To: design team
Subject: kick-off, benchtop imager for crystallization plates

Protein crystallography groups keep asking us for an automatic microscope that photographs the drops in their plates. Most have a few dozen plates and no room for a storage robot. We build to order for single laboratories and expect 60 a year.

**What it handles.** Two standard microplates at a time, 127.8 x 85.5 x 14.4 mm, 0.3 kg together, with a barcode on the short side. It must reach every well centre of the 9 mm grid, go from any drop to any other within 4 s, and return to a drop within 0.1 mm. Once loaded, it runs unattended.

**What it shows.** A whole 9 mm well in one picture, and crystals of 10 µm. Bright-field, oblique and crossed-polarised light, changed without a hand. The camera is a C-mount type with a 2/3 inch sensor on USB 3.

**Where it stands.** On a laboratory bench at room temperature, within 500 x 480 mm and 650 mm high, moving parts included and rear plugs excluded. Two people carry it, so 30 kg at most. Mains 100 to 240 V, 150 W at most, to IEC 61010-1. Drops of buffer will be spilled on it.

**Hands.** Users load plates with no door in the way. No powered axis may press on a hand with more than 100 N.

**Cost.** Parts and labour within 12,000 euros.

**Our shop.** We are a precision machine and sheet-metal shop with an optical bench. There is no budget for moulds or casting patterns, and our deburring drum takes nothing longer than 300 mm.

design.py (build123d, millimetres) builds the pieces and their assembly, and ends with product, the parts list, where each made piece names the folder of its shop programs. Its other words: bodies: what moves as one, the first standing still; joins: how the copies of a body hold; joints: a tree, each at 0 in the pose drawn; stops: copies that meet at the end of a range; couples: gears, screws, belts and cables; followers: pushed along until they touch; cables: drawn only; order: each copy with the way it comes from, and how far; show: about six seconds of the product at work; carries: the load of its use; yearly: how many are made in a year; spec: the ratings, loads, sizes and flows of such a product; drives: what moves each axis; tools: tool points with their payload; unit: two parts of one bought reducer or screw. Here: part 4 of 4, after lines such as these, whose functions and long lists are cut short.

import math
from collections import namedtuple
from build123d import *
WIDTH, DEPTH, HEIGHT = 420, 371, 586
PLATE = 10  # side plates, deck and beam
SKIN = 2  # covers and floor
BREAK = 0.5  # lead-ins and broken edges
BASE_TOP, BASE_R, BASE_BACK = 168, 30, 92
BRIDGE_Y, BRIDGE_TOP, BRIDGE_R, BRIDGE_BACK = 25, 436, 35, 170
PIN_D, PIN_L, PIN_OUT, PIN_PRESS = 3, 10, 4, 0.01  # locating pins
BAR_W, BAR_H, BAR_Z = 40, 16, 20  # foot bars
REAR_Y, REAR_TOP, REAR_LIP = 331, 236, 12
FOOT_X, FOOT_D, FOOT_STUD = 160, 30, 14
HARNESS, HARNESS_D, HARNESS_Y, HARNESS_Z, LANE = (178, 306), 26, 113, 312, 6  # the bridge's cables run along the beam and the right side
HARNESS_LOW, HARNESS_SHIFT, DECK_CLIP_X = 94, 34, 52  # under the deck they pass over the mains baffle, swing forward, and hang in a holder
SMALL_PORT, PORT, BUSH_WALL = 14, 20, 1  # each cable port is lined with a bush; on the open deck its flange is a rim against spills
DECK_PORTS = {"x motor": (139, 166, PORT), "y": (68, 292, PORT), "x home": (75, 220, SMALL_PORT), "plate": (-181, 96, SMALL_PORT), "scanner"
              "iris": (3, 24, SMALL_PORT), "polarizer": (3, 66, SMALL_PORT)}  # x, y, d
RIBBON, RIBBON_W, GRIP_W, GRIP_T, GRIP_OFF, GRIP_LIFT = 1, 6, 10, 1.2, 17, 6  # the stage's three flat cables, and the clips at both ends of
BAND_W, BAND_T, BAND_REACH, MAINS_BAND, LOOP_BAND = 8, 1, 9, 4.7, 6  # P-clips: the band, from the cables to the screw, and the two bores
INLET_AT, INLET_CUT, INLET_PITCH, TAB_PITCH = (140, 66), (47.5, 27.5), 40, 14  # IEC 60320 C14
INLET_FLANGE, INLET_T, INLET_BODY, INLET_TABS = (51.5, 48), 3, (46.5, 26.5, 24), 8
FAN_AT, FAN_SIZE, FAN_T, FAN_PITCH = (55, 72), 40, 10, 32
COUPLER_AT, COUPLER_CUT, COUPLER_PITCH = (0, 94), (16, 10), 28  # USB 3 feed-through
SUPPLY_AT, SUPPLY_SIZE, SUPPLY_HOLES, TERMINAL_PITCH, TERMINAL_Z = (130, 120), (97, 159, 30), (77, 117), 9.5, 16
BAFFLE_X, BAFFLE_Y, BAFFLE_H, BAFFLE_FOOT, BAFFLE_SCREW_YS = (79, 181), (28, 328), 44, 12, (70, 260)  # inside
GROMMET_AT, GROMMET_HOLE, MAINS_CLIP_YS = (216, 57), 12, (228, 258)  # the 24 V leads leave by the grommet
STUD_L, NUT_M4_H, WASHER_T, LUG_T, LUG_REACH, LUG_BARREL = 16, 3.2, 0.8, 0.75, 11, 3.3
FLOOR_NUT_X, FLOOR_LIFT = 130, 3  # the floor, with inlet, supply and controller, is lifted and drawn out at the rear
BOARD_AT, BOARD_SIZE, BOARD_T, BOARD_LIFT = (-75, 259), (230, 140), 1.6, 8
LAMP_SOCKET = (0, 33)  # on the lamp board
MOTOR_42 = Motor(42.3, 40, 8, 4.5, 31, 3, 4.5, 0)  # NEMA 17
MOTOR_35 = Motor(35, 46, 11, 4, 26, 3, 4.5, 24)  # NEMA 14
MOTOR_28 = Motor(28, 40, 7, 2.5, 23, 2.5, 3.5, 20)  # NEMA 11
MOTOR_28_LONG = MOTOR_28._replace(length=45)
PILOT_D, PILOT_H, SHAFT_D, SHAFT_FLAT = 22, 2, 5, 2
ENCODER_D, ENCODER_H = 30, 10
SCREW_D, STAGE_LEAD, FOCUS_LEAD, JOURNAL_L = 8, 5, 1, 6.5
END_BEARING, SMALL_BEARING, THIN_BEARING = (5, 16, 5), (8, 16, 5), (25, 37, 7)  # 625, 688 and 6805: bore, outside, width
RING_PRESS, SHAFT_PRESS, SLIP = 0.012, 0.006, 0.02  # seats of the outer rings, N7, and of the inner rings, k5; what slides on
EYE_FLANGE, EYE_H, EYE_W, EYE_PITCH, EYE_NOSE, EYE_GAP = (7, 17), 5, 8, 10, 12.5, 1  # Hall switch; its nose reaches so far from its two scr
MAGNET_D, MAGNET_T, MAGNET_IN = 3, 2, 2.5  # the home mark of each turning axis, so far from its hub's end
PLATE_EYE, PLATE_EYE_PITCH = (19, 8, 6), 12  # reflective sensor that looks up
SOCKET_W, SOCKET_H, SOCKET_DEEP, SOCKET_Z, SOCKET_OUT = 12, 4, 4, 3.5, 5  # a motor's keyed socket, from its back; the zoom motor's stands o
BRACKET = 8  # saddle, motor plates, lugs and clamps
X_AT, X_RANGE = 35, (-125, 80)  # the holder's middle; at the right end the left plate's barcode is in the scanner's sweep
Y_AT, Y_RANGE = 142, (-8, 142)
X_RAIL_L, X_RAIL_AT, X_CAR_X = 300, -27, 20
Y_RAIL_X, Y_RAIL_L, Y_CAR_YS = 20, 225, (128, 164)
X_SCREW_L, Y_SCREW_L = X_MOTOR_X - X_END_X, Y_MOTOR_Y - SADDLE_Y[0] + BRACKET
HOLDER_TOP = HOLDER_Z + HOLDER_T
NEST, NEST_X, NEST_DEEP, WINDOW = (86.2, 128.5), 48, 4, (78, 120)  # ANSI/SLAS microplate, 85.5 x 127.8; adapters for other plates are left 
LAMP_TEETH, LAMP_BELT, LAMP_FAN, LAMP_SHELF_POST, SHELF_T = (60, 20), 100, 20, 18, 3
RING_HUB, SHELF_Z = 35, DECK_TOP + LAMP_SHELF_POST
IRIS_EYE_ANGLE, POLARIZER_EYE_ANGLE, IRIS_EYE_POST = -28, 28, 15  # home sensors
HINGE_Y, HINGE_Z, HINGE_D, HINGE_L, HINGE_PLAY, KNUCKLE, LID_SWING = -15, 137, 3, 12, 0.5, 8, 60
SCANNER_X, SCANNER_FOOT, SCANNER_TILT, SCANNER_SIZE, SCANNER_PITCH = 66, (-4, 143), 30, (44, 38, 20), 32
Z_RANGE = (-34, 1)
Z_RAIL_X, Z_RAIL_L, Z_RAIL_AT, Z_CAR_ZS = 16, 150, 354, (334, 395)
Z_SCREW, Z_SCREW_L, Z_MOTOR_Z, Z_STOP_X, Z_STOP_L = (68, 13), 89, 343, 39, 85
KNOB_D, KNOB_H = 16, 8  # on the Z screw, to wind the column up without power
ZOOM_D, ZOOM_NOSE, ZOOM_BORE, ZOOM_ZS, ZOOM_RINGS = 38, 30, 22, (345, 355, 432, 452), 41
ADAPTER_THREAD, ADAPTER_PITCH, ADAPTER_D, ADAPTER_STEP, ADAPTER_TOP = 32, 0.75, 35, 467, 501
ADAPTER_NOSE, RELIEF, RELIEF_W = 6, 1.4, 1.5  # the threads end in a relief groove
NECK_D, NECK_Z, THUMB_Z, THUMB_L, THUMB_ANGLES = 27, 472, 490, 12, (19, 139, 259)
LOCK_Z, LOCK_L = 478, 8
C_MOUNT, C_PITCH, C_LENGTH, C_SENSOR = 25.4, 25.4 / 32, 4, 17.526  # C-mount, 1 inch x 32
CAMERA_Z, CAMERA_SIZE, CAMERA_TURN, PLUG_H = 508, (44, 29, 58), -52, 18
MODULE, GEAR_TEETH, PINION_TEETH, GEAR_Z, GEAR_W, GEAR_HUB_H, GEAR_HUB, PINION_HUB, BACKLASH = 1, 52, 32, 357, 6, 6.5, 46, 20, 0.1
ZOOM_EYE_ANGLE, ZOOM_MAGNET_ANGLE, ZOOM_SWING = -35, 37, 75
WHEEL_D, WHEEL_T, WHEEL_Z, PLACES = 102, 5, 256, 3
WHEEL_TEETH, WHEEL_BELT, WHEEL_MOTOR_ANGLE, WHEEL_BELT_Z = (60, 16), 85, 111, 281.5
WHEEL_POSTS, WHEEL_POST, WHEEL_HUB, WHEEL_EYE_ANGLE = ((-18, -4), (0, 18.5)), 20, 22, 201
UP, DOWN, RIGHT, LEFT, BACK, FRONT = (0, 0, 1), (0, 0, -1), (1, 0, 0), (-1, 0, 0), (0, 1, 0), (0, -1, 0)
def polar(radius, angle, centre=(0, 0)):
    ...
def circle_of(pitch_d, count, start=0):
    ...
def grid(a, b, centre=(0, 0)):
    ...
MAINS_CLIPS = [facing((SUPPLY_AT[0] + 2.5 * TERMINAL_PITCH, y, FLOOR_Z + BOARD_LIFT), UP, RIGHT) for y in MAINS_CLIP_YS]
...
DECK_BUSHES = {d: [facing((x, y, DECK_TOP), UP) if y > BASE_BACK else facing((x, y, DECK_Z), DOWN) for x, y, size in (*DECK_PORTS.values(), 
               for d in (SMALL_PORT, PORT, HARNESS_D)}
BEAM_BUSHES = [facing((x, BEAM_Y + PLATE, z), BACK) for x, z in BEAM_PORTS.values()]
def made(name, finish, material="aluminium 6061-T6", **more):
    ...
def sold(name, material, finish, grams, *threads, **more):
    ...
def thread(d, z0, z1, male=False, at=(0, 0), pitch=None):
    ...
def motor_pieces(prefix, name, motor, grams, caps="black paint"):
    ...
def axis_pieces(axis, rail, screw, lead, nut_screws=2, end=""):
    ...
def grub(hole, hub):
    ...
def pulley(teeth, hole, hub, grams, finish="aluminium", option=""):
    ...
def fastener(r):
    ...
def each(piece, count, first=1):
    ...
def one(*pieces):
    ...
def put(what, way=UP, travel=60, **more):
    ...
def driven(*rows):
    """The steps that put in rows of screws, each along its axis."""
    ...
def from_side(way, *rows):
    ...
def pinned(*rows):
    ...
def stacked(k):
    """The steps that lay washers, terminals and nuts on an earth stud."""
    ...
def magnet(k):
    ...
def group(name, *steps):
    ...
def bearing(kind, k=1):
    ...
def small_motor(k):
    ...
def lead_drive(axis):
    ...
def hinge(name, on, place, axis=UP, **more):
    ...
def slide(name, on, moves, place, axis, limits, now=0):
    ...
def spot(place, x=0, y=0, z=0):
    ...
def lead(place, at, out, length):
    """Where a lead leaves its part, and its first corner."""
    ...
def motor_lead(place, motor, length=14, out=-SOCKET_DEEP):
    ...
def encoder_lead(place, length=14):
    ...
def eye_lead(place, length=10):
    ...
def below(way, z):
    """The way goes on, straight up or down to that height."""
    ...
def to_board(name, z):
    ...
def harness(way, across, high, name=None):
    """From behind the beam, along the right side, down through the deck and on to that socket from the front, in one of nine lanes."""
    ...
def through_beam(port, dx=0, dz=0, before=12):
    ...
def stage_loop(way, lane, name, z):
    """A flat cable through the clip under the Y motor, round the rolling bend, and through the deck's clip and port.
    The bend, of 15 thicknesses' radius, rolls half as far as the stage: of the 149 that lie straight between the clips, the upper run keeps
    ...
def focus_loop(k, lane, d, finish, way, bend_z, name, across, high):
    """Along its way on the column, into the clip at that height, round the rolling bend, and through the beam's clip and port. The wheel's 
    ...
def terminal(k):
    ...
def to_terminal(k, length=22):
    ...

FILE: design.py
def from_lug(k, length=9):
    return lead(EARTH_SEATS[LUG][k], (LUG_REACH, 0, LUG_BARREL / 2), RIGHT, length)


def mains(tab, k, lane):
    """From the inlet's boot, through both clips, to the supply."""
    (x, front, z), (_, back, _) = (spot(clip, lane * WIRE / 2, 0, BAND_T + MAINS_BAND / 2) for clip in MAINS_CLIPS)
    return "frame", *tab, (x, back + 9, z), (x, front - 9, z), *to_terminal(k, 13)


def low_voltage(k, lane):
    """From the supply, through the grommet, to the controller."""
    (x, y, z), (y_out, z_out), (over, socket) = terminal(k), GROMMET_AT, to_board("power", 68)
    y_out, dx = y_out + lane * WIRE * 0.6, lane * 2.5
    return "frame", (x, y, z), (x, y_out, z), (BAFFLE_X[0] - 16, y_out, z_out), (over[0] + dx, y_out + 30, over[2]), *[(x + dx, y, z) for x, y, z in (over, socket)]


def cable(d, finish, *runs, loop=0):
    """runs: a body and the corners of the way on it, which are rounded to 3.2 diameters, or in the last run but one to the loop's radius; between two runs the cable hangs free."""
    through = []
    for k, (body, *corners) in enumerate(runs):
        points = [Vector(p) for p in corners]
        ways = [(b - a).normalized() for a, b in zip(points, points[1:])]
        marks = [(points[0], ways[0])]
        for corner, come, go in zip(points[1:], ways, ways[1:]):
            back = max(3.2 * d, loop * (k == len(runs) - 2)) * math.tan(math.radians(come.get_angle(go)) / 2)
            marks += [(corner - come * back, come), (corner + go * back, go)] * (back > 0.05)
        through += [[body, [round(v, 2) for v in at], [round(v, 4) for v in way]] for at, way in (*marks, (points[-1], ways[-1]))]
    return {"d": d, "finish": finish, "through": through}


def fixed(d, finish, way, name, z):
    return cable(d, finish, ("frame", *below(way, z), *to_board(name, z)))


def over_baffle(d, way, y, name, z):
    """Down from the deck, across the baffle's roof to its left side at y, and on under the bridge's cables."""
    high = HARNESS_LOW - 2
    return cable(d, JACKET, ("frame", *below(way, high), (DECK_CLIP_X, y, high), (-20, y + 20, z), *to_board(name, z)))


MOTOR_CABLE, THIN_CABLE, SIGNAL, WIRE, CAMERA_CABLE = 4, 3.2, 3, 2.4, 5  # 4 x 0.34, 4 or 6 x 0.14, 3 or 4 x 0.08 and 1 x 1 square mm; USB 3
FLEX, JACKET = 1.3, "black rubber"
LOOP_R, LOOP_RUN = 15, 90  # the stage's flat cables, 4 x 0.14 square mm, are made for constant flexing
LIVE, NEUTRAL, EARTH = (lead(INLET, (k * TAB_PITCH, 0, -INLET_BODY[2] - INLET_TABS), DOWN, 16) for k in (1, 0, -1))
CAMERA_LOOP = ((-76, 44, 575), (-99, 43, 555), (-111, 50, 520), (-102, 62, 492))
CABLES = [
    cable(WIRE, "brown plastic", mains(LIVE, 6, 1)),
    cable(WIRE, "blue plastic", mains(NEUTRAL, 5, -1)),
    cable(WIRE, "green plastic", ("frame", *EARTH, *from_lug(0)[::-1])),
    cable(WIRE, "green plastic", ("frame", *from_lug(1, 7), *to_terminal(4, 14))),
    cable(WIRE, "green plastic", ("frame", *from_lug(2, 43), *from_lug(3)[::-1])),
    cable(WIRE, "red plastic", low_voltage(0, -1)),
    cable(WIRE, "black plastic", low_voltage(2, 1)),
    *[cable(FLEX, finish, ("frame", *lead(FAN, (-FAN_SIZE / 2, dx - 8, -FAN_T / 2), LEFT, 8), *[(x + dx, y, z) for x, y, z in to_board("fan", FAN_AT[1] + 8 - dx)]))
      for dx, finish in ((-1.25, "red plastic"), (1.25, "black plastic"))],
    fixed(THIN_CABLE, JACKET, motor_lead(LAMP_MOTORS[0], MOTOR_28, 30), "iris motor", 70),
    fixed(THIN_CABLE, JACKET, motor_lead(LAMP_MOTORS[1], MOTOR_28, 18), "polarizer motor", 66),
    fixed(THIN_CABLE, JACKET, [spot(LED_BOARD, *LAMP_SOCKET, BOARD_T)], "lamp", 92),
    fixed(SIGNAL, JACKET, eye_lead(IRIS_EYE_AT), "iris home", 88),
    fixed(SIGNAL, JACKET, eye_lead(POLARIZER_EYE_AT), "polarizer home", 84),
    over_baffle(THIN_CABLE, (*lead(SCANNER, (SCANNER_SIZE[0] / 2, 5, 8), RIGHT, 11), (*DECK_PORTS["scanner"][:2], 140)), 110, "scanner", 66),
    fixed(SIGNAL, JACKET, (*lead(PLATE_EYE_AT, (0, PLATE_EYE[1] / 2, PLATE_EYE[2] / 2), BACK, 10), (*DECK_PORTS["plate"][:2], BASE_TOP + 12)), "plate home", 96),
    over_baffle(MOTOR_CABLE, motor_lead(X_DRIVE, MOTOR_42, 32), 178, "x motor", 76),
    over_baffle(SIGNAL, encoder_lead(X_DRIVE, 32), 194, "x encoder", 84),
    over_baffle(SIGNAL, lead(X_SWITCH, (0, 6, 4), BACK, 10), 222, "x home", 80),
    stage_loop(motor_lead(Y_DRIVE, MOTOR_42)[:1], 1, "y motor", 78),
    stage_loop((*encoder_lead(Y_DRIVE, 1), spot(Y_DRIVE, 9, -22.15, -MOTOR_42.length - ENCODER_H / 2)), 0, "y encoder", 72),
    stage_loop((*below(lead(Y_SWITCH, (0, 6, 4), BACK, 10), 164), (X_AT + 25, 286, 164), (X_AT + 36, 286, 155), (X_AT + 56, 286, 155)), -1, "y home", 71),
    cable(MOTOR_CABLE, JACKET, harness((*motor_lead(Z_DRIVE, MOTOR_42, 17), *through_beam("z motor", -3, 3, 6)), -1, 0, "z motor")),
    cable(SIGNAL, JACKET, harness((*encoder_lead(Z_DRIVE, 25), *through_beam("z motor", 4, -5, 6)), 0, -1, "z encoder")),
    cable(SIGNAL, JACKET, harness((spot(Z_SWITCH, 0, 6, 8), *through_beam("z home", before=8)), 1, 0, "z home")),
    focus_loop(1, 1, THIN_CABLE, JACKET, (*motor_lead(ZOOM_MOTOR, MOTOR_35, 16, SOCKET_OUT), (28, 26, 420.5), (45, 44, 431)), 431, "zoom motor", -1, 1),
    focus_loop(1, -1, SIGNAL, JACKET, (*eye_lead(ZOOM_EYE_AT, 13), (9, 9, 416.5), (30, 23, 419), (48, 40, 431)), 431, "zoom home", 1, 1),
    focus_loop(0, 1, THIN_CABLE, JACKET, motor_lead(WHEEL_DRIVE, MOTOR_28_LONG, 8), motor_lead(WHEEL_DRIVE, MOTOR_28_LONG)[0][2], "wheel motor", 0, 0),
    focus_loop(0, -1, SIGNAL, "#1f7a5a plastic", (*lead(WHEEL_EYE_AT, (EYE_FLANGE[0] / 2, 0, EYE_H), UP, 9), (-77, 39, 306), (-90, 43, 329), (-106, 46, 331)), 333, "wheel home", -1, -1),
    cable(CAMERA_CABLE, JACKET, ("column", spot(CAMERA, -6, -6, CAMERA_SIZE[2] + PLUG_H - 4), *CAMERA_LOOP),
          harness(((-56, 106, BRIDGE_TOP + 14), (-44, 114, BRIDGE_TOP), (-30, HARNESS_Y + 4, 340)), 0, 1), loop=35)]

SILVER, GREY, BLACK, SHEET = "#cfd1d4 anodised aluminium", "#9a9ca2 anodised aluminium", "#1e1f23 anodised aluminium", "aluminium 5052-H32"
SMALL_MOTOR, ZOOM_STEPPER = "NEMA stepper motor 11, 28 x 40, D shaft 5, 0.08 N m, 0.67 A", "NEMA stepper motor 14, 35 x 46, D shaft 5, 0.2 N m, 0.8 A"
WHEEL_STEPPER = "NEMA stepper motor 11, 28 x 45, D shaft 5, 0.095 N m, 0.67 A"
ZOOM_LENS, ACHROMAT = "zoom lens body 12:1, afocal, 0.58 to 7 x, for an infinity objective and a tube lens, with cam ring", "achromatic lens 25, focal length 75"
IRIS_UNIT, FOOT, DETENT_UNIT = "iris diaphragm 1 to 20, unmounted, 30 x 5, with lever", "anti-vibration foot with stud 30 x 20, M8", "spring ball detent screw M4, 9 long, light spring, 2 to 5 N"
SUPPLY_UNIT = "switching power supply in a vented case with terminal cover, 100 to 240 V in, 24 V 6.5 A 150 W out"
DRILLED, GROOVED = f", hub drilled {MAGNET_D + 0.1:g} to order", f", {SLIP} under size and grooved"
FRAME_SCREWS = BAR_SCREWS, DECK_SCREWS, RISER_END_SCREWS, BEAM_SCREWS, TIE_SCREWS
BODIES = {
    "frame": [],
    "saddle": [*one("Saddle", "X lug", "X nut", "Y motor plate", "Y bearing plate", "Y motor", "Y stator", "Y encoder", "Home vane"), *each("X carriage", 4), *each("Y rail", 2),
               *each("Bumper", 2, 3), "End outer ring-2", "Home switch-2", *one("Cable clip", "Clip spacer")],
    "holder": [*one("Plate holder", "Y lug", "Y nut"), *each("Y carriage", 4), *each("Nest spring", 4), "Home vane-2"],
    "column": [*one("Z slide", "Z nut", "Motor clamp", "Nut clamp", "Zoom lens", "Zoom motor", "Zoom stator", "Adapter tube", "Camera coupler", "Camera", "Lower tube", "Front lens", "Lock screw",
                    "Turret plate", "Shroud", "Detent", "Wheel shelf", "Wheel belt", "Wheel motor", "Wheel stator", "Tube lens", "Port cover", "Zoom socket"),
               *each("Z carriage", 4), *each("Thumb screw", 3), *each("Loop clip", 2), *each("Small outer ring", 2), *each("Home sensor", 2, 3), "Home vane-3"],
    "x screw": one("X lead screw", "End inner ring", "Circlip"), "y screw": ["Y lead screw-1", "End inner ring-2", "Circlip-2"], "z screw": one("Z lead screw", "Z knob"),
    "wheel": [*one("Objective wheel", "Wheel spindle", "Wheel pulley", "Objective", "Analyser"), *each("Small inner ring", 2), "Home magnet-4"],
    "wheel rotor": one("Wheel shaft", "Wheel motor pulley"), "detent": one("Detent ball"),
    "zoom ring": [*one("Zoom ring", "Zoom gear"), "Home magnet-3"], "zoom rotor": one("Zoom shaft", "Zoom pinion"),
    "iris": one("Iris sleeve", "Iris lever", "Thin inner ring", "Ring pulley", "Home magnet"), "iris rotor": one("Small shaft", "Motor pulley"),
    "polarizer": [*one("Polarizer hub", "Polarizer"), "Thin inner ring-2", "Ring pulley-2", "Home magnet-2"], "polarizer rotor": ["Small shaft-2", "Motor pulley-2"],
    "lid": one("Scanner lid")}
DECK_LINERS = [*each("Small bush", len(DECK_BUSHES[SMALL_PORT])), *each("Cable bush", len(DECK_BUSHES[PORT])), "Harness bush-1"]
BEAM_LINERS = each("Cable bush", len(BEAM_BUSHES), len(DECK_BUSHES[PORT]) + 1)

product = {
    "name": "Crystallization plate imager",
    "yearly": 60,
    "pieces": {
        **made("Right side plate", GREY), **made("Left side plate", GREY), **made("Vent panel", GREY, SHEET),
        **made("Base cover", SILVER, SHEET), **made("Bridge cover", SILVER, SHEET), **made("Floor", SILVER, SHEET),
        **{k: v for name in ("Rear cover", "Hood", "Hood back", "Lamp shelf", "Wheel shelf", "Sensor plate", "Mains baffle") for k, v in made(name, BLACK, SHEET).items()},
        **{k: v for name in ("Front foot bar", "Rear foot bar", "Tie bar", "Deck", "Beam", "Rail riser", "X motor plate", "X bearing plate", "X lug", "Saddle", "Y motor plate",
                             "Y bearing plate", "Y lug", "Plate holder", "Hood wall", "Lamp tube", "Polarizer hub", "Z slide", "Motor clamp", "Nut clamp",
                             "Zoom gear", "Lower tube", "Turret plate", "Shroud", "Objective wheel", "Condenser mount", "Polarizer plate", "Iris housing", "Iris sleeve") for k, v in made(name, BLACK).items()},
        **made("Adapter tube", BLACK, threads=[thread(ADAPTER_THREAD, -RELIEF_W, -ADAPTER_NOSE, True, pitch=ADAPTER_PITCH)]),
        **made("Camera coupler", BLACK), **made("Z motor plate", BLACK, threads=[thread(4, 0, BRACKET, at=(Z_STOP_X - Z_SCREW[0], 0))]),
        **made("Zoom pinion", "white plastic", "acetal (POM)"), **made("Wheel spindle", "stainless steel", "stainless steel 303"),
        **made("Nest spring", "white plastic", "acetal (POM)"), **made("Home vane", "stainless steel", "stainless steel 304"),
        **made("Scanner cradle", "black plastic", "PETG"), **made("Scanner lid", "#34353a plastic", "PETG"), **made("Port cover", "#34353a plastic", "PETG"),
        **made("Controller board", "green", "FR4"), **made("Lamp board", "green", "FR4"),
        **axis_pieces("X", X_RAIL_L, X_SCREW_L, STAGE_LEAD, end=GROOVED), **axis_pieces("Y", Y_RAIL_L, Y_SCREW_L, STAGE_LEAD, end=GROOVED),
        **axis_pieces("Z", Z_RAIL_L, Z_SCREW_L, FOCUS_LEAD, 0), "Z knob": sold(f"knurled knob {KNOB_D} x {KNOB_H}, bore {END_BEARING[0]}, for a set screw", "aluminium", BLACK, 4, grub(END_BEARING[0], KNOB_D)),
        **motor_pieces("Small", SMALL_MOTOR, MOTOR_28, 122), "Small shaft": sold(SMALL_MOTOR, "stainless steel 303", "ground steel", 4),
        **motor_pieces("Wheel", WHEEL_STEPPER, MOTOR_28_LONG, 136), "Wheel shaft": sold(WHEEL_STEPPER, "stainless steel 303", "ground steel", 4),
        **motor_pieces("Zoom", ZOOM_STEPPER, MOTOR_35, 220, SILVER), "Zoom shaft": sold(ZOOM_STEPPER, "stainless steel 303", "ground steel", 5),
        "Zoom socket": sold(ZOOM_STEPPER, "PA6", "white plastic", 0.5),
        "End outer ring": {"bought": "BEARING 625"}, "End inner ring": {"bought": "BEARING 625"},
        "Circlip": sold("shaft circlip DIN 471 5 x 0.6, groove 4.8 x 0.7", "spring steel", "blackened spring steel", 0.09, flexible=True),
        "Small outer ring": {"bought": "BEARING 688"}, "Small inner ring": {"bought": "BEARING 688"},
        "Thin outer ring": {"bought": "BEARING 6805"}, "Thin inner ring": {"bought": "BEARING 6805"},
        "Ring pulley": pulley(LAMP_TEETH[0], THIN_BEARING[0], RING_HUB, 26, BLACK, DRILLED), "Motor pulley": pulley(LAMP_TEETH[1], SHAFT_D, 16, 6),
        "Wheel pulley": pulley(WHEEL_TEETH[0], SMALL_BEARING[0], WHEEL_HUB, 30, BLACK, DRILLED), "Wheel motor pulley": pulley(WHEEL_TEETH[1], SHAFT_D, 13, 4),
        "Lamp belt": sold(f"timing belt GT2, 6 wide, endless, {LAMP_BELT} teeth", "rubber", "black rubber", 1.5, flexible=True),
        "Wheel belt": sold(f"timing belt GT2, polyurethane, 6 wide, endless, {WHEEL_BELT} teeth", "rubber", "#f08a10 plastic", 1.3, flexible=True),
        "Zoom lens": sold(ZOOM_LENS, "aluminium", BLACK, 300, thread(ADAPTER_THREAD, ZOOM_ZS[3] - ZOOM_ZS[0], ZOOM_ZS[3] - ZOOM_ZS[0] - 7, pitch=ADAPTER_PITCH)),
        "Zoom ring": sold(ZOOM_LENS, "aluminium", BLACK, 18),
        "Camera": sold("colour camera, 5 megapixels, 2/3 inch, C-mount, USB 3, 5 V 4 W, with angled plug", "aluminium", "#37373c paint", 105, thread(C_MOUNT, 0, C_LENGTH + 1, pitch=C_PITCH)),
        "Front lens": sold(ACHROMAT, "glass", "clear", 8.6), "Tube lens": sold(ACHROMAT, "glass", "clear", 8.6), "Objective": sold("achromatic lens 20, focal length 100", "glass", "clear", 3.8),
        "Iris": sold(IRIS_UNIT, "aluminium", BLACK, 5), "Iris lever": sold(IRIS_UNIT, "aluminium", BLACK, 1.3),
        "Collector lens": sold("aspheric lens 25, focal length 16, flat face frosted", "glass", "clear", 11),
        "Condenser lens": sold("plano-convex lens 25, focal length 60", "glass", "clear", 4),
        "Polarizer": sold("linear polarizer in glass 22 x 2", "glass", "clear", 2), "Analyser": sold("linear polarizer in glass 20 x 2", "glass", "clear", 1.6),
        "Detent": sold(DETENT_UNIT, "mild steel", "blackened steel", 0.7, thread(4, 0, 9, True)), "Detent ball": sold(DETENT_UNIT, "hardened steel", "hardened steel", 0.06),
        "Home switch": sold("slotted optical switch 5 V 15 mA", "plastic", "black plastic", 3),
        "Home sensor": sold("Hall switch in a flange housing, 5 V 15 mA, open collector", "plastic", "black plastic", 2), "Home magnet": {"bought": f"MAGNET {MAGNET_D}x{MAGNET_T}"},
        "Plate sensor": sold("reflective optical sensor 5 V 15 mA, top view", "plastic", "#c99a78 plastic", 2),
        "Barcode scanner": sold("barcode scanner 5 V 1.3 W, serial, sweep 70 degrees", "aluminium", "#2a2a2e paint", 57),
        "Power supply": sold(SUPPLY_UNIT, "aluminium", "aluminium", 480, *[thread(3, 0, 3, at=at) for at in grid(*SUPPLY_HOLES)]), "Terminal cover": sold(SUPPLY_UNIT, "polycarbonate", "clear", 2),
        WASHER: sold("toothed lock washer M4, DIN 6798 A", "spring steel", "zinc steel", 0.2), LUG: sold("uninsulated crimp terminal, ring 8 for M4, 0.5 to 1.5 mm2", "copper", "nickel", 0.5),
        "Mains inlet": sold("IEC appliance inlet C14 with two-pole switch and fuse T 4 A, 250 V, screwed", "PA6", "black plastic", 29),
        "Inlet boot": sold("insulating boot for a switched C14 inlet", "rubber", "black rubber", 8),
        "Grommet": sold(f"rubber grommet for a {GROMMET_HOLE} mm hole, {GROMMET_HOLE} x {GROMMET_HOLE - 4}, {SKIN} mm panel", "rubber", "black rubber", 0.95, flexible=True),
        **{name: sold(f"nylon P-clip {d} mm, {BAND_W} wide, M3, black", "PA6", "black plastic", 0.4) for name, d in (("Mains clip", MAINS_BAND), ("Loop clip", LOOP_BAND))},
        "Fan": sold("fan 40 x 10, 24 V 1.2 W", "plastic", "black plastic", 14),
        "Camera socket": sold("USB 3 panel feed-through", "plastic", "black plastic", 12, *[thread(3, 0, -8, at=at) for at in circle_of(COUPLER_PITCH, 2)]),
        "Foot": sold(FOOT, "rubber", "black rubber", 12), "Foot stud": sold(FOOT, "zinc steel", "zinc steel", 16, thread(8, BAR_Z, BAR_Z + FOOT_STUD, True)),
        "Bumper": sold("self-adhesive rubber bumper 10 x 6", "rubber", "black rubber", 0.6), "Stop rod": {"bought": f"ROD M4x{Z_STOP_L}", "finish": "blackened steel"},
        **{name: sold(f"flanged cable bush with barbed ribs, for a hole of {d} in a wall of {PLATE}", "PA6", "black plastic", round(d / 20, 1))
           for name, d in (("Small bush", SMALL_PORT), ("Cable bush", PORT), ("Harness bush", HARNESS_D))},
        "Cable clip": sold(f"nylon flat cable clamp {3 * RIBBON_W + 1} x {RIBBON}, {GRIP_W} wide, M4, black", "PA6", "black plastic", 1), "Clip spacer": sold("spacer sleeve 8 x 4.3 x 6", "aluminium", BLACK, 0.6),
        "Cable holder": sold("self-adhesive cable holder 32 x 24", "PA6", "black plastic", 2),
        "Spacer": sold("spacer sleeve 8 x 3.2 x 6", "aluminium", BLACK, 0.7),
        "Knurled screw": sold("knurled thumb screw M3 x 16, head 12", "stainless steel 303", "stainless steel", 4, thread(3, 0, -16, True)),
        "Thumb screw": sold(f"knurled thumb screw M3 x {THUMB_L}, head 9", "steel", "blackened steel", 2.5, thread(3, 0, -THUMB_L, True)),
        "Lock screw": sold(f"knurled thumb screw M3 x {LOCK_L}, head 6", "steel", "blackened steel", 1, thread(3, 0, -LOCK_L, True)),
        **{r.pin.piece: {"bought": f"ISO2338 {r.pin.d}x{r.pin.length}"} for r in PINS}, "Insert": {"bought": "INSERT M3x4"}, "Clinch nut": {"bought": "CLINCH M4"}, "Inlet nut": {"bought": "CLINCH M3"},
        "Hinge pin": sold(f"grooved pin {HINGE_D} x {HINGE_L}, round head, steel, ISO 8746", "mild steel", "blackened steel", 0.84),
        "Clinch standoff": {"bought": f"STANDOFF M3x{BOARD_LIFT}"}, "Earth stud": {"bought": f"STUD M4x{STUD_L}"}, "Nut M4": {"bought": "ISO4032 M4"}, "Lock nut M3": {"bought": "ISO10511 M3"},

        **{r.piece: fastener(r) for r in ROWS}},
    "bodies": {body: members + [name for r in ROWS + PINS if r.body == body != "frame" for name in r.names] for body, members in BODIES.items()},
    "joins": [
        *[[pin, r.host, "press"] for r in PINS for pin in r.names],
        *[[stud, "Floor-1", "press"] for stud in (*each("Clinch standoff", len(STANDOFFS)), *each("Clinch nut", 4), *each("Inlet nut", 2), *each("Earth stud", 2))],
        [*one("Inlet boot", "Mains inlet"), "press"], [*one("Grommet", "Mains baffle"), "snap"], [*one("Nut clamp", "Z nut"), "rests"],
        *[[pin, "Scanner cradle-1", "press"] for pin in each("Hinge pin", 2) + each("Insert", 2)],  # the inserts are melted in
        *[[bush, "Deck-1", "press"] for bush in DECK_LINERS], *[[bush, "Beam-1", "press"] for bush in BEAM_LINERS],
        *[[pad, plate, "glue"] for pad, plate in zip(each("Bumper", 4), one("X motor plate", "X bearing plate", "Y motor plate", "Y bearing plate"))],
        *[[ring, seat, "press"] for ring, seat in zip(each("End outer ring", 2), one("X bearing plate", "Y bearing plate"))],
        *[[clip, screw, "snap"] for clip, screw in zip(each("Circlip", 2), one("X lead screw", "Y lead screw"))],  # the inner rings float behind them, which lets the screws grow
        *[[ring, "Turret plate-1", "press"] for ring in each("Small outer ring", 2)], *[[ring, "Wheel spindle-1", "press"] for ring in each("Small inner ring", 2)],
        *[[ring, seat, "press"] for ring, seat in zip(each("Thin outer ring", 2) + each("Thin inner ring", 2), one("Iris housing", "Polarizer plate", "Iris sleeve", "Polarizer hub"))],
        [*one("Collector lens", "Lamp tube"), "glue"], [*one("Iris", "Lamp tube"), "glue"], [*one("Condenser lens", "Condenser mount"), "glue"], [*one("Polarizer", "Polarizer hub"), "glue"],
        [*one("Front lens", "Lower tube"), "glue"], [*one("Tube lens", "Adapter tube"), "glue"], [*one("Objective", "Objective wheel"), "glue"], [*one("Analyser", "Objective wheel"), "glue"],
        *[[mark, hub, "glue"] for mark, hub in zip(each("Home magnet", 4), (*each("Ring pulley", 2), *one("Zoom gear", "Wheel pulley")))],
        [*one("Detent", "Turret plate"), "glue"],  # screwed in with thread lock
        *[[holder, "Right side plate-1", "glue"] for holder in each("Cable holder", 3)], ["Cable holder-4", "Beam-1", "glue"], ["Cable holder-5", "Deck-1", "glue"],
        [*one("Zoom lens", "Motor clamp"), "clamp"], [*one("Zoom lens", "Nut clamp"), "clamp"]],
    "joints": [
        slide("x", "frame", "saddle", X_LUG, RIGHT, X_RANGE, X_AT), slide("y", "saddle", "holder", Y_LUG, BACK, Y_RANGE, Y_AT), slide("z", "frame", "column", SLIDE, UP, Z_RANGE),
        hinge("x screw", "frame", X_DRIVE, RIGHT), hinge("y screw", "saddle", Y_DRIVE, BACK), hinge("z screw", "frame", Z_BRACKET),
        hinge("wheel", "column", WHEEL, range=[-360 / PLACES, 360 / PLACES]), hinge("wheel rotor", "column", WHEEL_DRIVE),
        slide("detent", "column", "detent", PLUNGER, UP, (-0.1, 0.55)),
        hinge("zoom ring", "column", GEAR, range=[-ZOOM_SWING, ZOOM_SWING]), hinge("zoom rotor", "column", ZOOM_MOTOR),
        hinge("iris", "frame", IRIS, range=[-45, 45]), hinge("iris rotor", "frame", LAMP_MOTORS[0]),
        hinge("polarizer", "frame", POLARIZER, range=[0, 180]), hinge("polarizer rotor", "frame", LAMP_MOTORS[1]),
        hinge("lid", "frame", HINGE * Pos(SCANNER_X, 0, 0), RIGHT, range=[0, LID_SWING], holds_by="hand")],
    "stops": [
        {"joint": "x", "at": X_RANGE[1] - X_AT, "between": ["X lug-1", "Bumper-1"]}, {"joint": "x", "at": X_RANGE[0] - X_AT, "between": ["X lug-1", "Bumper-2"]},
        {"joint": "y", "at": Y_RANGE[1] - Y_AT, "between": ["Y lug-1", "Bumper-3"]}, {"joint": "y", "at": Y_RANGE[0] - Y_AT, "between": ["Y lug-1", "Bumper-4"]},
        {"joint": "z", "at": Z_RANGE[0], "between": ["Nut clamp-1", "Nut M4-6"]}, {"joint": "z", "at": Z_RANGE[1], "between": ["Nut clamp-1", "Nut M4-7"]},
        *[{"joint": "lid", "at": at, "between": one("Scanner lid", "Scanner cradle")} for at in (0, LID_SWING)]],
    "couples": [
        *[{"follows": f"{axis} screw", "drive": axis, "ratio": -360 / lead, "between": one(f"{axis.upper()} lead screw", f"{axis.upper()} nut"), "unit": True}
          for axis, lead in zip("xyz", (STAGE_LEAD, STAGE_LEAD, FOCUS_LEAD))],
        {"follows": "zoom rotor", "drive": "zoom ring", "ratio": -GEAR_TEETH / PINION_TEETH, "between": one("Zoom pinion", "Zoom gear")},
        {"follows": "wheel rotor", "drive": "wheel", "between": one("Wheel motor pulley", "Wheel pulley"), "belt": "Wheel belt-1"},
        *[{"follows": f"{axis} rotor", "drive": axis, "between": [f"Motor pulley-{k}", f"Ring pulley-{k}"], "belt": f"Lamp belt-{k}"} for k, axis in ((1, "iris"), (2, "polarizer"))]],
    "followers": [{"joint": "detent", "between": one("Detent ball", "Objective wheel"), "toward": -1}],
    "drives": [  # peak: the motor's holding torque at the current that its driver allows, rated: half of it, both less the losses of screw, belt or gears
        {"joint": "x", "by": one("X motor", "X lead screw"), "rated": 25, "peak": 50, "speed": 60},
        {"joint": "y", "by": one("Y motor", "Y lead screw"), "rated": 25, "peak": 50, "speed": 60},
        {"joint": "z", "by": one("Z motor", "Z lead screw"), "rated": 28, "peak": 57, "speed": 10},
        {"joint": "wheel", "by": one("Wheel motor", "Wheel shaft"), "rated": 0.16, "peak": 0.32, "speed": 120},
        {"joint": "zoom ring", "by": one("Zoom motor", "Zoom shaft"), "rated": 0.15, "peak": 0.3, "speed": 50},
        {"joint": "iris", "by": one("Small motor", "Small shaft"), "rated": 0.1, "peak": 0.2, "speed": 90},
        {"joint": "polarizer", "by": ["Small motor-2", "Small shaft-2"], "rated": 0.1, "peak": 0.2, "speed": 90}],
    "carries": [{"on": ["Plate holder-1"], "newtons": 3}],
    "tools": [{"on": "Plate holder-1", "at": [X_AT, Y_AT, HOLDER_TOP - NEST_DEEP], "payload_kg": 0.3}],
    # Mains 100-240 V, 150 W: inlet with fuse and two-pole switch (the stop: it cuts motors and lamp) -> boot -> two clips -> supply, all under the baffle; earth to the floor's stud,
    #   and from there to the supply, and by the floor's second stud to the deck. Baffle, side plates and covers are earthed through their screws, whose threads and seats are left bare.
    # 24 V, 6.5 A, from the supply: fan, and seven TMC2226 drivers, good for 2 A, each by its motor cable and each switched off on its own. Their sense resistors
    #   allow iris, polarizer and wheel 0.66 A, zoom 0.79, X and Y 0.247, Z 0.15; these three chop in SpreadCycle, which holds so small a current.
    #   The wheel's motor is switched off after each move, and the detent centres the place.
    # 5 V, 1 A, from the controller's converter: lamp (five LEDs, each switched by a MOSFET), scanner (serial port), three encoders (timer inputs),
    #   seven home sensors and the plate sensor (inputs), each by the cable to the socket of its name.
    # 3.3 V, 0.2 A, from the controller's regulator: the microcontroller. The camera takes 5 V from the computer, by its own cable and the rear socket.
    # No brakes: the Z screw locks itself, and its knob winds the column up by hand. The stage is open, so it is kept weak. With screws as slippery as they get, friction 0.1,
    #   X and Y stall at 0.061 N m and 51 N; Z stalls at 0.037 N m, and lifts with 47 N beyond the column's weight. Downward the nut leaves the column behind: only its 20 N bear
    #   on a finger or a plate, and it lifts off by hand. The controller halts all three as soon as an encoder lags, and keeps Y under 117 while X is left of -70,
    #   which leaves 25 between the holder and the side plate's throat.
    "cables": CABLES,  # their plugs are not drawn
    "order": [  # "wound": the belts are endless, and are laid over their pulleys with the motors' shelves slid in, the upper lamp belt through the gap between the big pulleys
        group("baffle", put("Mains baffle-1"), put("Grommet-1", LEFT, 10)),
        group("tray", put("Floor-1"), put(each("Clinch standoff", len(STANDOFFS)) + each("Earth stud", 2), DOWN, 20), put(each("Clinch nut", 4), UP, 15),
              put(each("Inlet nut", 2), FRONT, 10), put("Mains inlet-1", BACK, 40), *driven(INLET_SCREWS), put("Inlet boot-1", FRONT, 30), *stacked(0),
              put(one("Power supply", "Terminal cover")), *driven(SUPPLY_SCREWS), put(each("Mains clip", 2), UP, 15), *driven(MAINS_CLIP_SCREWS),
              {"put": ["@baffle"], "path": [[0, -8, 0], [0, 0, 60]]}, *driven(BAFFLE_SCREWS), put(each("Lock nut M3", 4, 5), UP, 70), put("Controller board-1"), *driven(BOARD_SCREWS)),
        *[group(name.lower(), put(one(name)), *[put([f"Foot-{k}", f"Foot stud-{k}"], DOWN, 20) for k in feet]) for name, feet in (("Front foot bar", (1, 2)), ("Rear foot bar", (3, 4)))],
        *[group(name.lower(), put(one(name)), *from_side(out, SPARE_SCREWS), put(f"Nut M4-{10 - k}", way, 15))
          for k, (name, way, out) in enumerate((("Left side plate", RIGHT, LEFT), ("Right side plate", LEFT, RIGHT)))],
        group("x bearing", put("X bearing plate-1"), put(bearing("End"), LEFT, 15), put("Bumper-2", RIGHT, 10)),
        group("x drive", put(lead_drive("X")), put("X motor plate-1", LEFT, 250), *driven(X_MOTOR_SCREWS), put("Bumper-1", LEFT, 10), put("X lug-1", LEFT, 200), *driven(X_NUT_SCREWS),
              put("Home vane-1", FRONT, 10), *driven(X_VANE_SCREW), put("@x bearing", LEFT, 20), put("Circlip-1", LEFT, 10)),
        group("y bearing", put("Y bearing plate-1"), put(bearing("End", 2), FRONT, 15), put("Bumper-4", BACK, 10)),
        group("y motor plate", put("Y motor plate-1"), *pinned(Y_PLATE_PINS)),
        group("y drive", put(lead_drive("Y")), put("@y motor plate", FRONT, 200), *driven(Y_MOTOR_SCREWS), put("Bumper-3", FRONT, 10), put("Y lug-1", FRONT, 190), *driven(Y_NUT_SCREWS),
              put("Clip spacer-1", DOWN, 10), put("Cable clip-1", DOWN, 15), *driven(CLIP_SCREWS[0]), put("@y bearing", FRONT, 20), put("Circlip-2", FRONT, 10)),
        group("saddle", put("Saddle-1"), *pinned(X_CAR_PINS, Y_RAIL_PINS)),
        group("holder", put("Plate holder-1"), *pinned(Y_CAR_PINS), put(each("Nest spring", 4), UP, 20), *driven(SPRING_SCREWS)),
        group("lamp drives", put("Lamp shelf-1"), put(small_motor(1), DOWN, 30), put(small_motor(2), DOWN, 30), *driven(LAMP_MOTOR_SCREWS), put(each("Motor pulley", 2), UP, 25),
              *driven(IRIS_SETS[1], POLARIZER_SETS[1])),
        group("iris sleeve", put("Iris sleeve-1"), put(bearing("Thin"), UP, 30)),
        group("iris drive", put("Iris housing-1"), put("@iris sleeve", DOWN, 35), put("Ring pulley-1", UP, 25), magnet(1), *driven(IRIS_SETS[0])),
        group("polarizer hub", put("Polarizer hub-1"), put(bearing("Thin", 2), DOWN, 30), put("Polarizer-1", UP, 10)),
        group("polarizer pulley", put("Ring pulley-2"), magnet(2)),
        group("polarizer", put("Polarizer plate-1"), put("@polarizer hub", UP, 30), put("@polarizer pulley", DOWN, 25),
              *driven(POLARIZER_SETS[0]), put("Home sensor-2", (*polar(1, POLARIZER_EYE_ANGLE), 0), 30), *driven(POLARIZER_EYE_SCREWS)),
        group("hood", put("Hood-1"), put("Condenser mount-1", UP, 20), *driven(MOUNT_SCREWS), put("Condenser lens-1", UP, 15)),
        group("stage", put("Deck-1"), *pinned(*DECK_DOWELS, RISER_PINS, X_MOTOR_PIN, X_END_PIN), *[put(bush, seat.z_axis.direction, 15) for bush, seat in zip(DECK_LINERS, sum(DECK_BUSHES.values(), []))],
              put("Cable holder-5", DOWN, 15), *stacked(2), *driven(EARTH_SCREW), put("Lamp tube-1", UP, 80),
              put("Collector lens-1"), put(one("Iris", "Iris lever"), UP, 20), put("@iris drive", UP, 20), *driven(LAMP_SCREWS, LED_POSTS), put("Lamp board-1", DOWN, 20),
              *driven(LED_SCREWS, LAMP_POSTS, IRIS_EYE_POSTS), put("@lamp drives"), put("Lamp belt-1", in_place="wound"), put("Home sensor-1", (*polar(1, IRIS_EYE_ANGLE), 0), 30),
              *driven(IRIS_EYE_SCREWS, POLARIZER_LEGS), put("@polarizer", UP, 30), *driven(POLARIZER_SCREWS),
              put("Lamp belt-2", in_place="wound"), *driven(SHELF_SCREWS), put(each("Hood wall", 2), UP, 70), *driven(WALL_SCREWS), put("Hood back-1", BACK, 10), *driven(HOOD_BACK_SCREWS),
              put("@hood", FRONT, 110), *driven(HOOD_SCREWS, HOOD_FRONT_SCREW), put("Cable clip-2", UP, 15), *driven(CLIP_SCREWS[1]),
              put("Home switch-1"), *driven(X_SWITCH_SCREWS), put("@x drive"), *driven(X_PLATE_SCREWS), put(each("Rail riser", 2)), *driven(RISER_SCREWS),
              put(each("X rail", 2), UP, 30), *driven(X_RAIL_SCREWS), put(each("X carriage", 4), RIGHT, 220), put("@saddle", UP, 30), *driven(X_CAR_SCREWS, X_LUG_SCREWS),
              {"put": ["@y drive"], "path": [[0, 0, -PIN_OUT - BREAK], [220, 0, 0]]}, *driven(Y_PLATE_SCREWS), put(each("Y rail", 2), UP, 30), *driven(Y_RAIL_SCREWS),
              put(each("Y carriage", 4), BACK, 90), put("Home switch-2", UP, 30), *driven(Y_SWITCH_SCREWS), put("@holder", UP, 30), *driven(Y_CAR_SCREWS, Y_LUG_SCREWS, Y_END_SCREWS),
              put("Home vane-2", UP, 30), *driven(Y_VANE_SCREW, BASE_POSTS)),
        group("motor clamp", put("Motor clamp-1"), *pinned(LOW_PINS)),
        group("nut clamp", put("Nut clamp-1"), *pinned(HIGH_PINS, NUT_PINS)),
        group("slide", put("Z slide-1"), *pinned(TURRET_PINS), put("@motor clamp", FRONT, 20), put("@nut clamp", FRONT, 20), *driven(CLAMP_SCREWS)),
        group("wheel", put("Objective wheel-1"), put("Wheel spindle-1", DOWN, 45), *driven(SPINDLE_SCREWS), put(one("Objective", "Analyser"), DOWN, 15)),
        group("wheel drive", put("Wheel shelf-1"), put(one("Wheel motor", "Wheel stator", "Wheel shaft"), UP, 30), *driven(WHEEL_MOTOR_SCREWS), put("Wheel motor pulley-1", DOWN, 25), *driven(WHEEL_SETS[1])),
        group("lower tube", put("Lower tube-1"), put("Front lens-1", DOWN, 35)),
        group("adapter", put("Adapter tube-1"), put("Tube lens-1", DOWN, 20)),
        group("turret", put("Turret plate-1"), put(bearing("Small"), UP, 20), put(bearing("Small", 2), UP, 20), put("@lower tube", UP, 20), put(TUBE_SCREWS.names, UP, 100),
              put("Port cover-1", TUBE_COVER.x_axis.direction, 30), *driven(PORT_SCREW), put("@wheel", DOWN, 45), put(one("Detent", "Detent ball"), UP, 20), put("Wheel pulley-1", UP, 90), magnet(4), *driven(WHEEL_SETS[0], TURRET_POSTS), put("@wheel drive", UP, 90),
              put("Wheel belt-1", in_place="wound"), *driven(WHEEL_SHELF_SCREWS)),
        group("z drive", put(lead_drive("Z")), put("Z motor plate-1", UP, 100), *driven(Z_MOTOR_SCREWS), put("Stop rod-1", UP, 15), *[put(nut, UP, 90) for nut in each("Nut M4", 3, 4)]),
        group("zoom gear", put("Zoom gear-1"), magnet(3)),
        group("bridge", put("Beam-1"), *pinned(*BEAM_DOWELS), put(BEAM_LINERS, BACK, 15), put(each("Z rail", 2), FRONT, 20), *driven(Z_RAIL_SCREWS), put(each("Z carriage", 4), DOWN, 150),
              put("Home switch-3", FRONT, 20), *driven(Z_SWITCH_SCREWS), put("@z drive", FRONT), *driven(Z_BRACKET_SCREWS), put("@slide", UP, 180), *[put(nut, UP, 15) for nut in each("Nut M4", 2, 7)],
              *driven(Z_CAR_SCREWS, Z_VANE_POST), put("Home vane-3", UP, 40), *driven(Z_VANE_SCREW), put("Z knob-1", UP, 20), *driven(KNOB_SET),
              put(one("Zoom motor", "Zoom stator", "Zoom shaft", "Zoom socket"), UP, 90), *driven(ZOOM_MOTOR_SCREWS), put("Home sensor-3", DOWN, 100), *driven(ZOOM_EYE_SCREWS),
              put("@turret", DOWN, 100), *driven(TURRET_SCREWS), {"put": ["@zoom gear"], "path": [[-4, -6, 0], [-100, 0, 0]]}, put(one("Zoom lens", "Zoom ring"), UP, 100),
              *driven(PINCH_SCREWS, GEAR_SET), {"put": ["Zoom pinion-1"], "path": [[0, 0, -17], [0, -70, 0]]}, *driven(PINION_SET), put("Shroud-1", DOWN, 25), *driven(SHROUD_ROW), put("@adapter", UP, 15),
              *driven(SLIDE_POST), put("Loop clip-1", LEFT, 15), put("Loop clip-2", RIGHT, 15), *driven(SLIDE_CLIP_SCREW, ARM_CLIP_SCREW, *BEAM_POSTS),
              put(each("Loop clip", 2, 3), FRONT, 15), *driven(BEAM_CLIP_SCREWS)),
        group("camera", put("Camera-1"), put("Camera coupler-1", DOWN, 10)),
        group("rear", put("Rear cover-1"), put(one("Fan", "Camera socket"), FRONT, 30), *driven(FAN_SCREWS, COUPLER_SCREWS), put(each("Lock nut M3", 4), FRONT, 10)),
        # The left side plate lies in a fixture; the cross members go onto it, deck and beam with their dowels; the right one closes the frame, and only then are both screwed tight.
        put("@left side plate"), *[put(member, RIGHT, WIDTH) for member in ("@stage", "@front foot bar", "@rear foot bar", "@bridge", each("Tie bar", 2))],
        put("@right side plate", RIGHT, 25), *driven(*FRAME_SCREWS),
        put("Base cover-1", FRONT, 120), *driven(BASE_FRONT_SCREWS, BASE_BAR_SCREWS, BASE_TOP_SCREWS),
        {"put": each("Spacer", 3), "path": [[0, 0, 5], [0, -100, 0]]}, put("Sensor plate-1", FRONT, 100), put(each("Knurled screw", 3), UP, 25), put("Plate sensor-1", UP, 280), *driven(PLATE_EYE_SCREWS),
        group("cradle", put("Scanner cradle-1"), put(each("Insert", 2), SCANNER.z_axis.direction, 20), put("Barcode scanner-1", SCANNER.z_axis.direction, 20), *driven(SCANNER_SCREWS)),
        put("@cradle", UP, 330), *driven(CRADLE_SCREWS), put("Scanner lid-1", FRONT, 70), put("Hinge pin-1", LEFT, 20), put("Hinge pin-2", RIGHT, 20),
        {"put": ["Bridge cover-1"], "path": [[0, -26, 0], [0, 0, 240]]}, *driven(BRIDGE_FRONT_SCREWS, BRIDGE_TOP_SCREWS, WHEEL_EYE_POSTS),
        put("Home sensor-4", (*polar(1, WHEEL_EYE_ANGLE), 0), 130), *driven(WHEEL_EYE_SCREWS), put(each("Cable holder", 3), LEFT, 15), put("Cable holder-4", BACK, 15),
        put("@camera", UP, 40), *[put(name, seat.z_axis.direction, 15) for name, seat in zip(each("Thumb screw", 3) + one("Lock screw"), (*THUMBS, LOCK))],
        {"put": ["@tray"], "path": [[0, 0, FLOOR_LIFT], [0, REAR_Y + 20, 0]]}, *driven(FLOOR_SCREWS), *stacked(1),
        put("@rear", BACK, 50), *driven(REAR_SCREWS), put("Vent panel-1", RIGHT, 10), put("Vent panel-2", LEFT, 10), *driven(PANEL_SCREWS)],
    "show": [
        {"move": {"x": -57, "y": -146}, "seconds": 1.4}, {"light": True, "seconds": 0.1}, {"move": {"z": -21, "iris": 35, "zoom ring": 60}, "seconds": 0.9},
        {"move": {"x": -48, "y": -128, "wheel": 120, "polarizer": 90}, "seconds": 1},
        {"move": {"x": -152, "y": -48, "z": -30, "wheel": -120, "zoom ring": -40, "iris": -30}, "seconds": 1.6},
        {"move": {"x": 0, "y": 0, "z": 0, "wheel": 0, "polarizer": 0, "zoom ring": 0, "iris": 0}, "seconds": 1.5}],
    "spec": {"size": [WIDTH, DEPTH, HEIGHT], "grams": 23000, "volts": 230, "watts": 150},
}
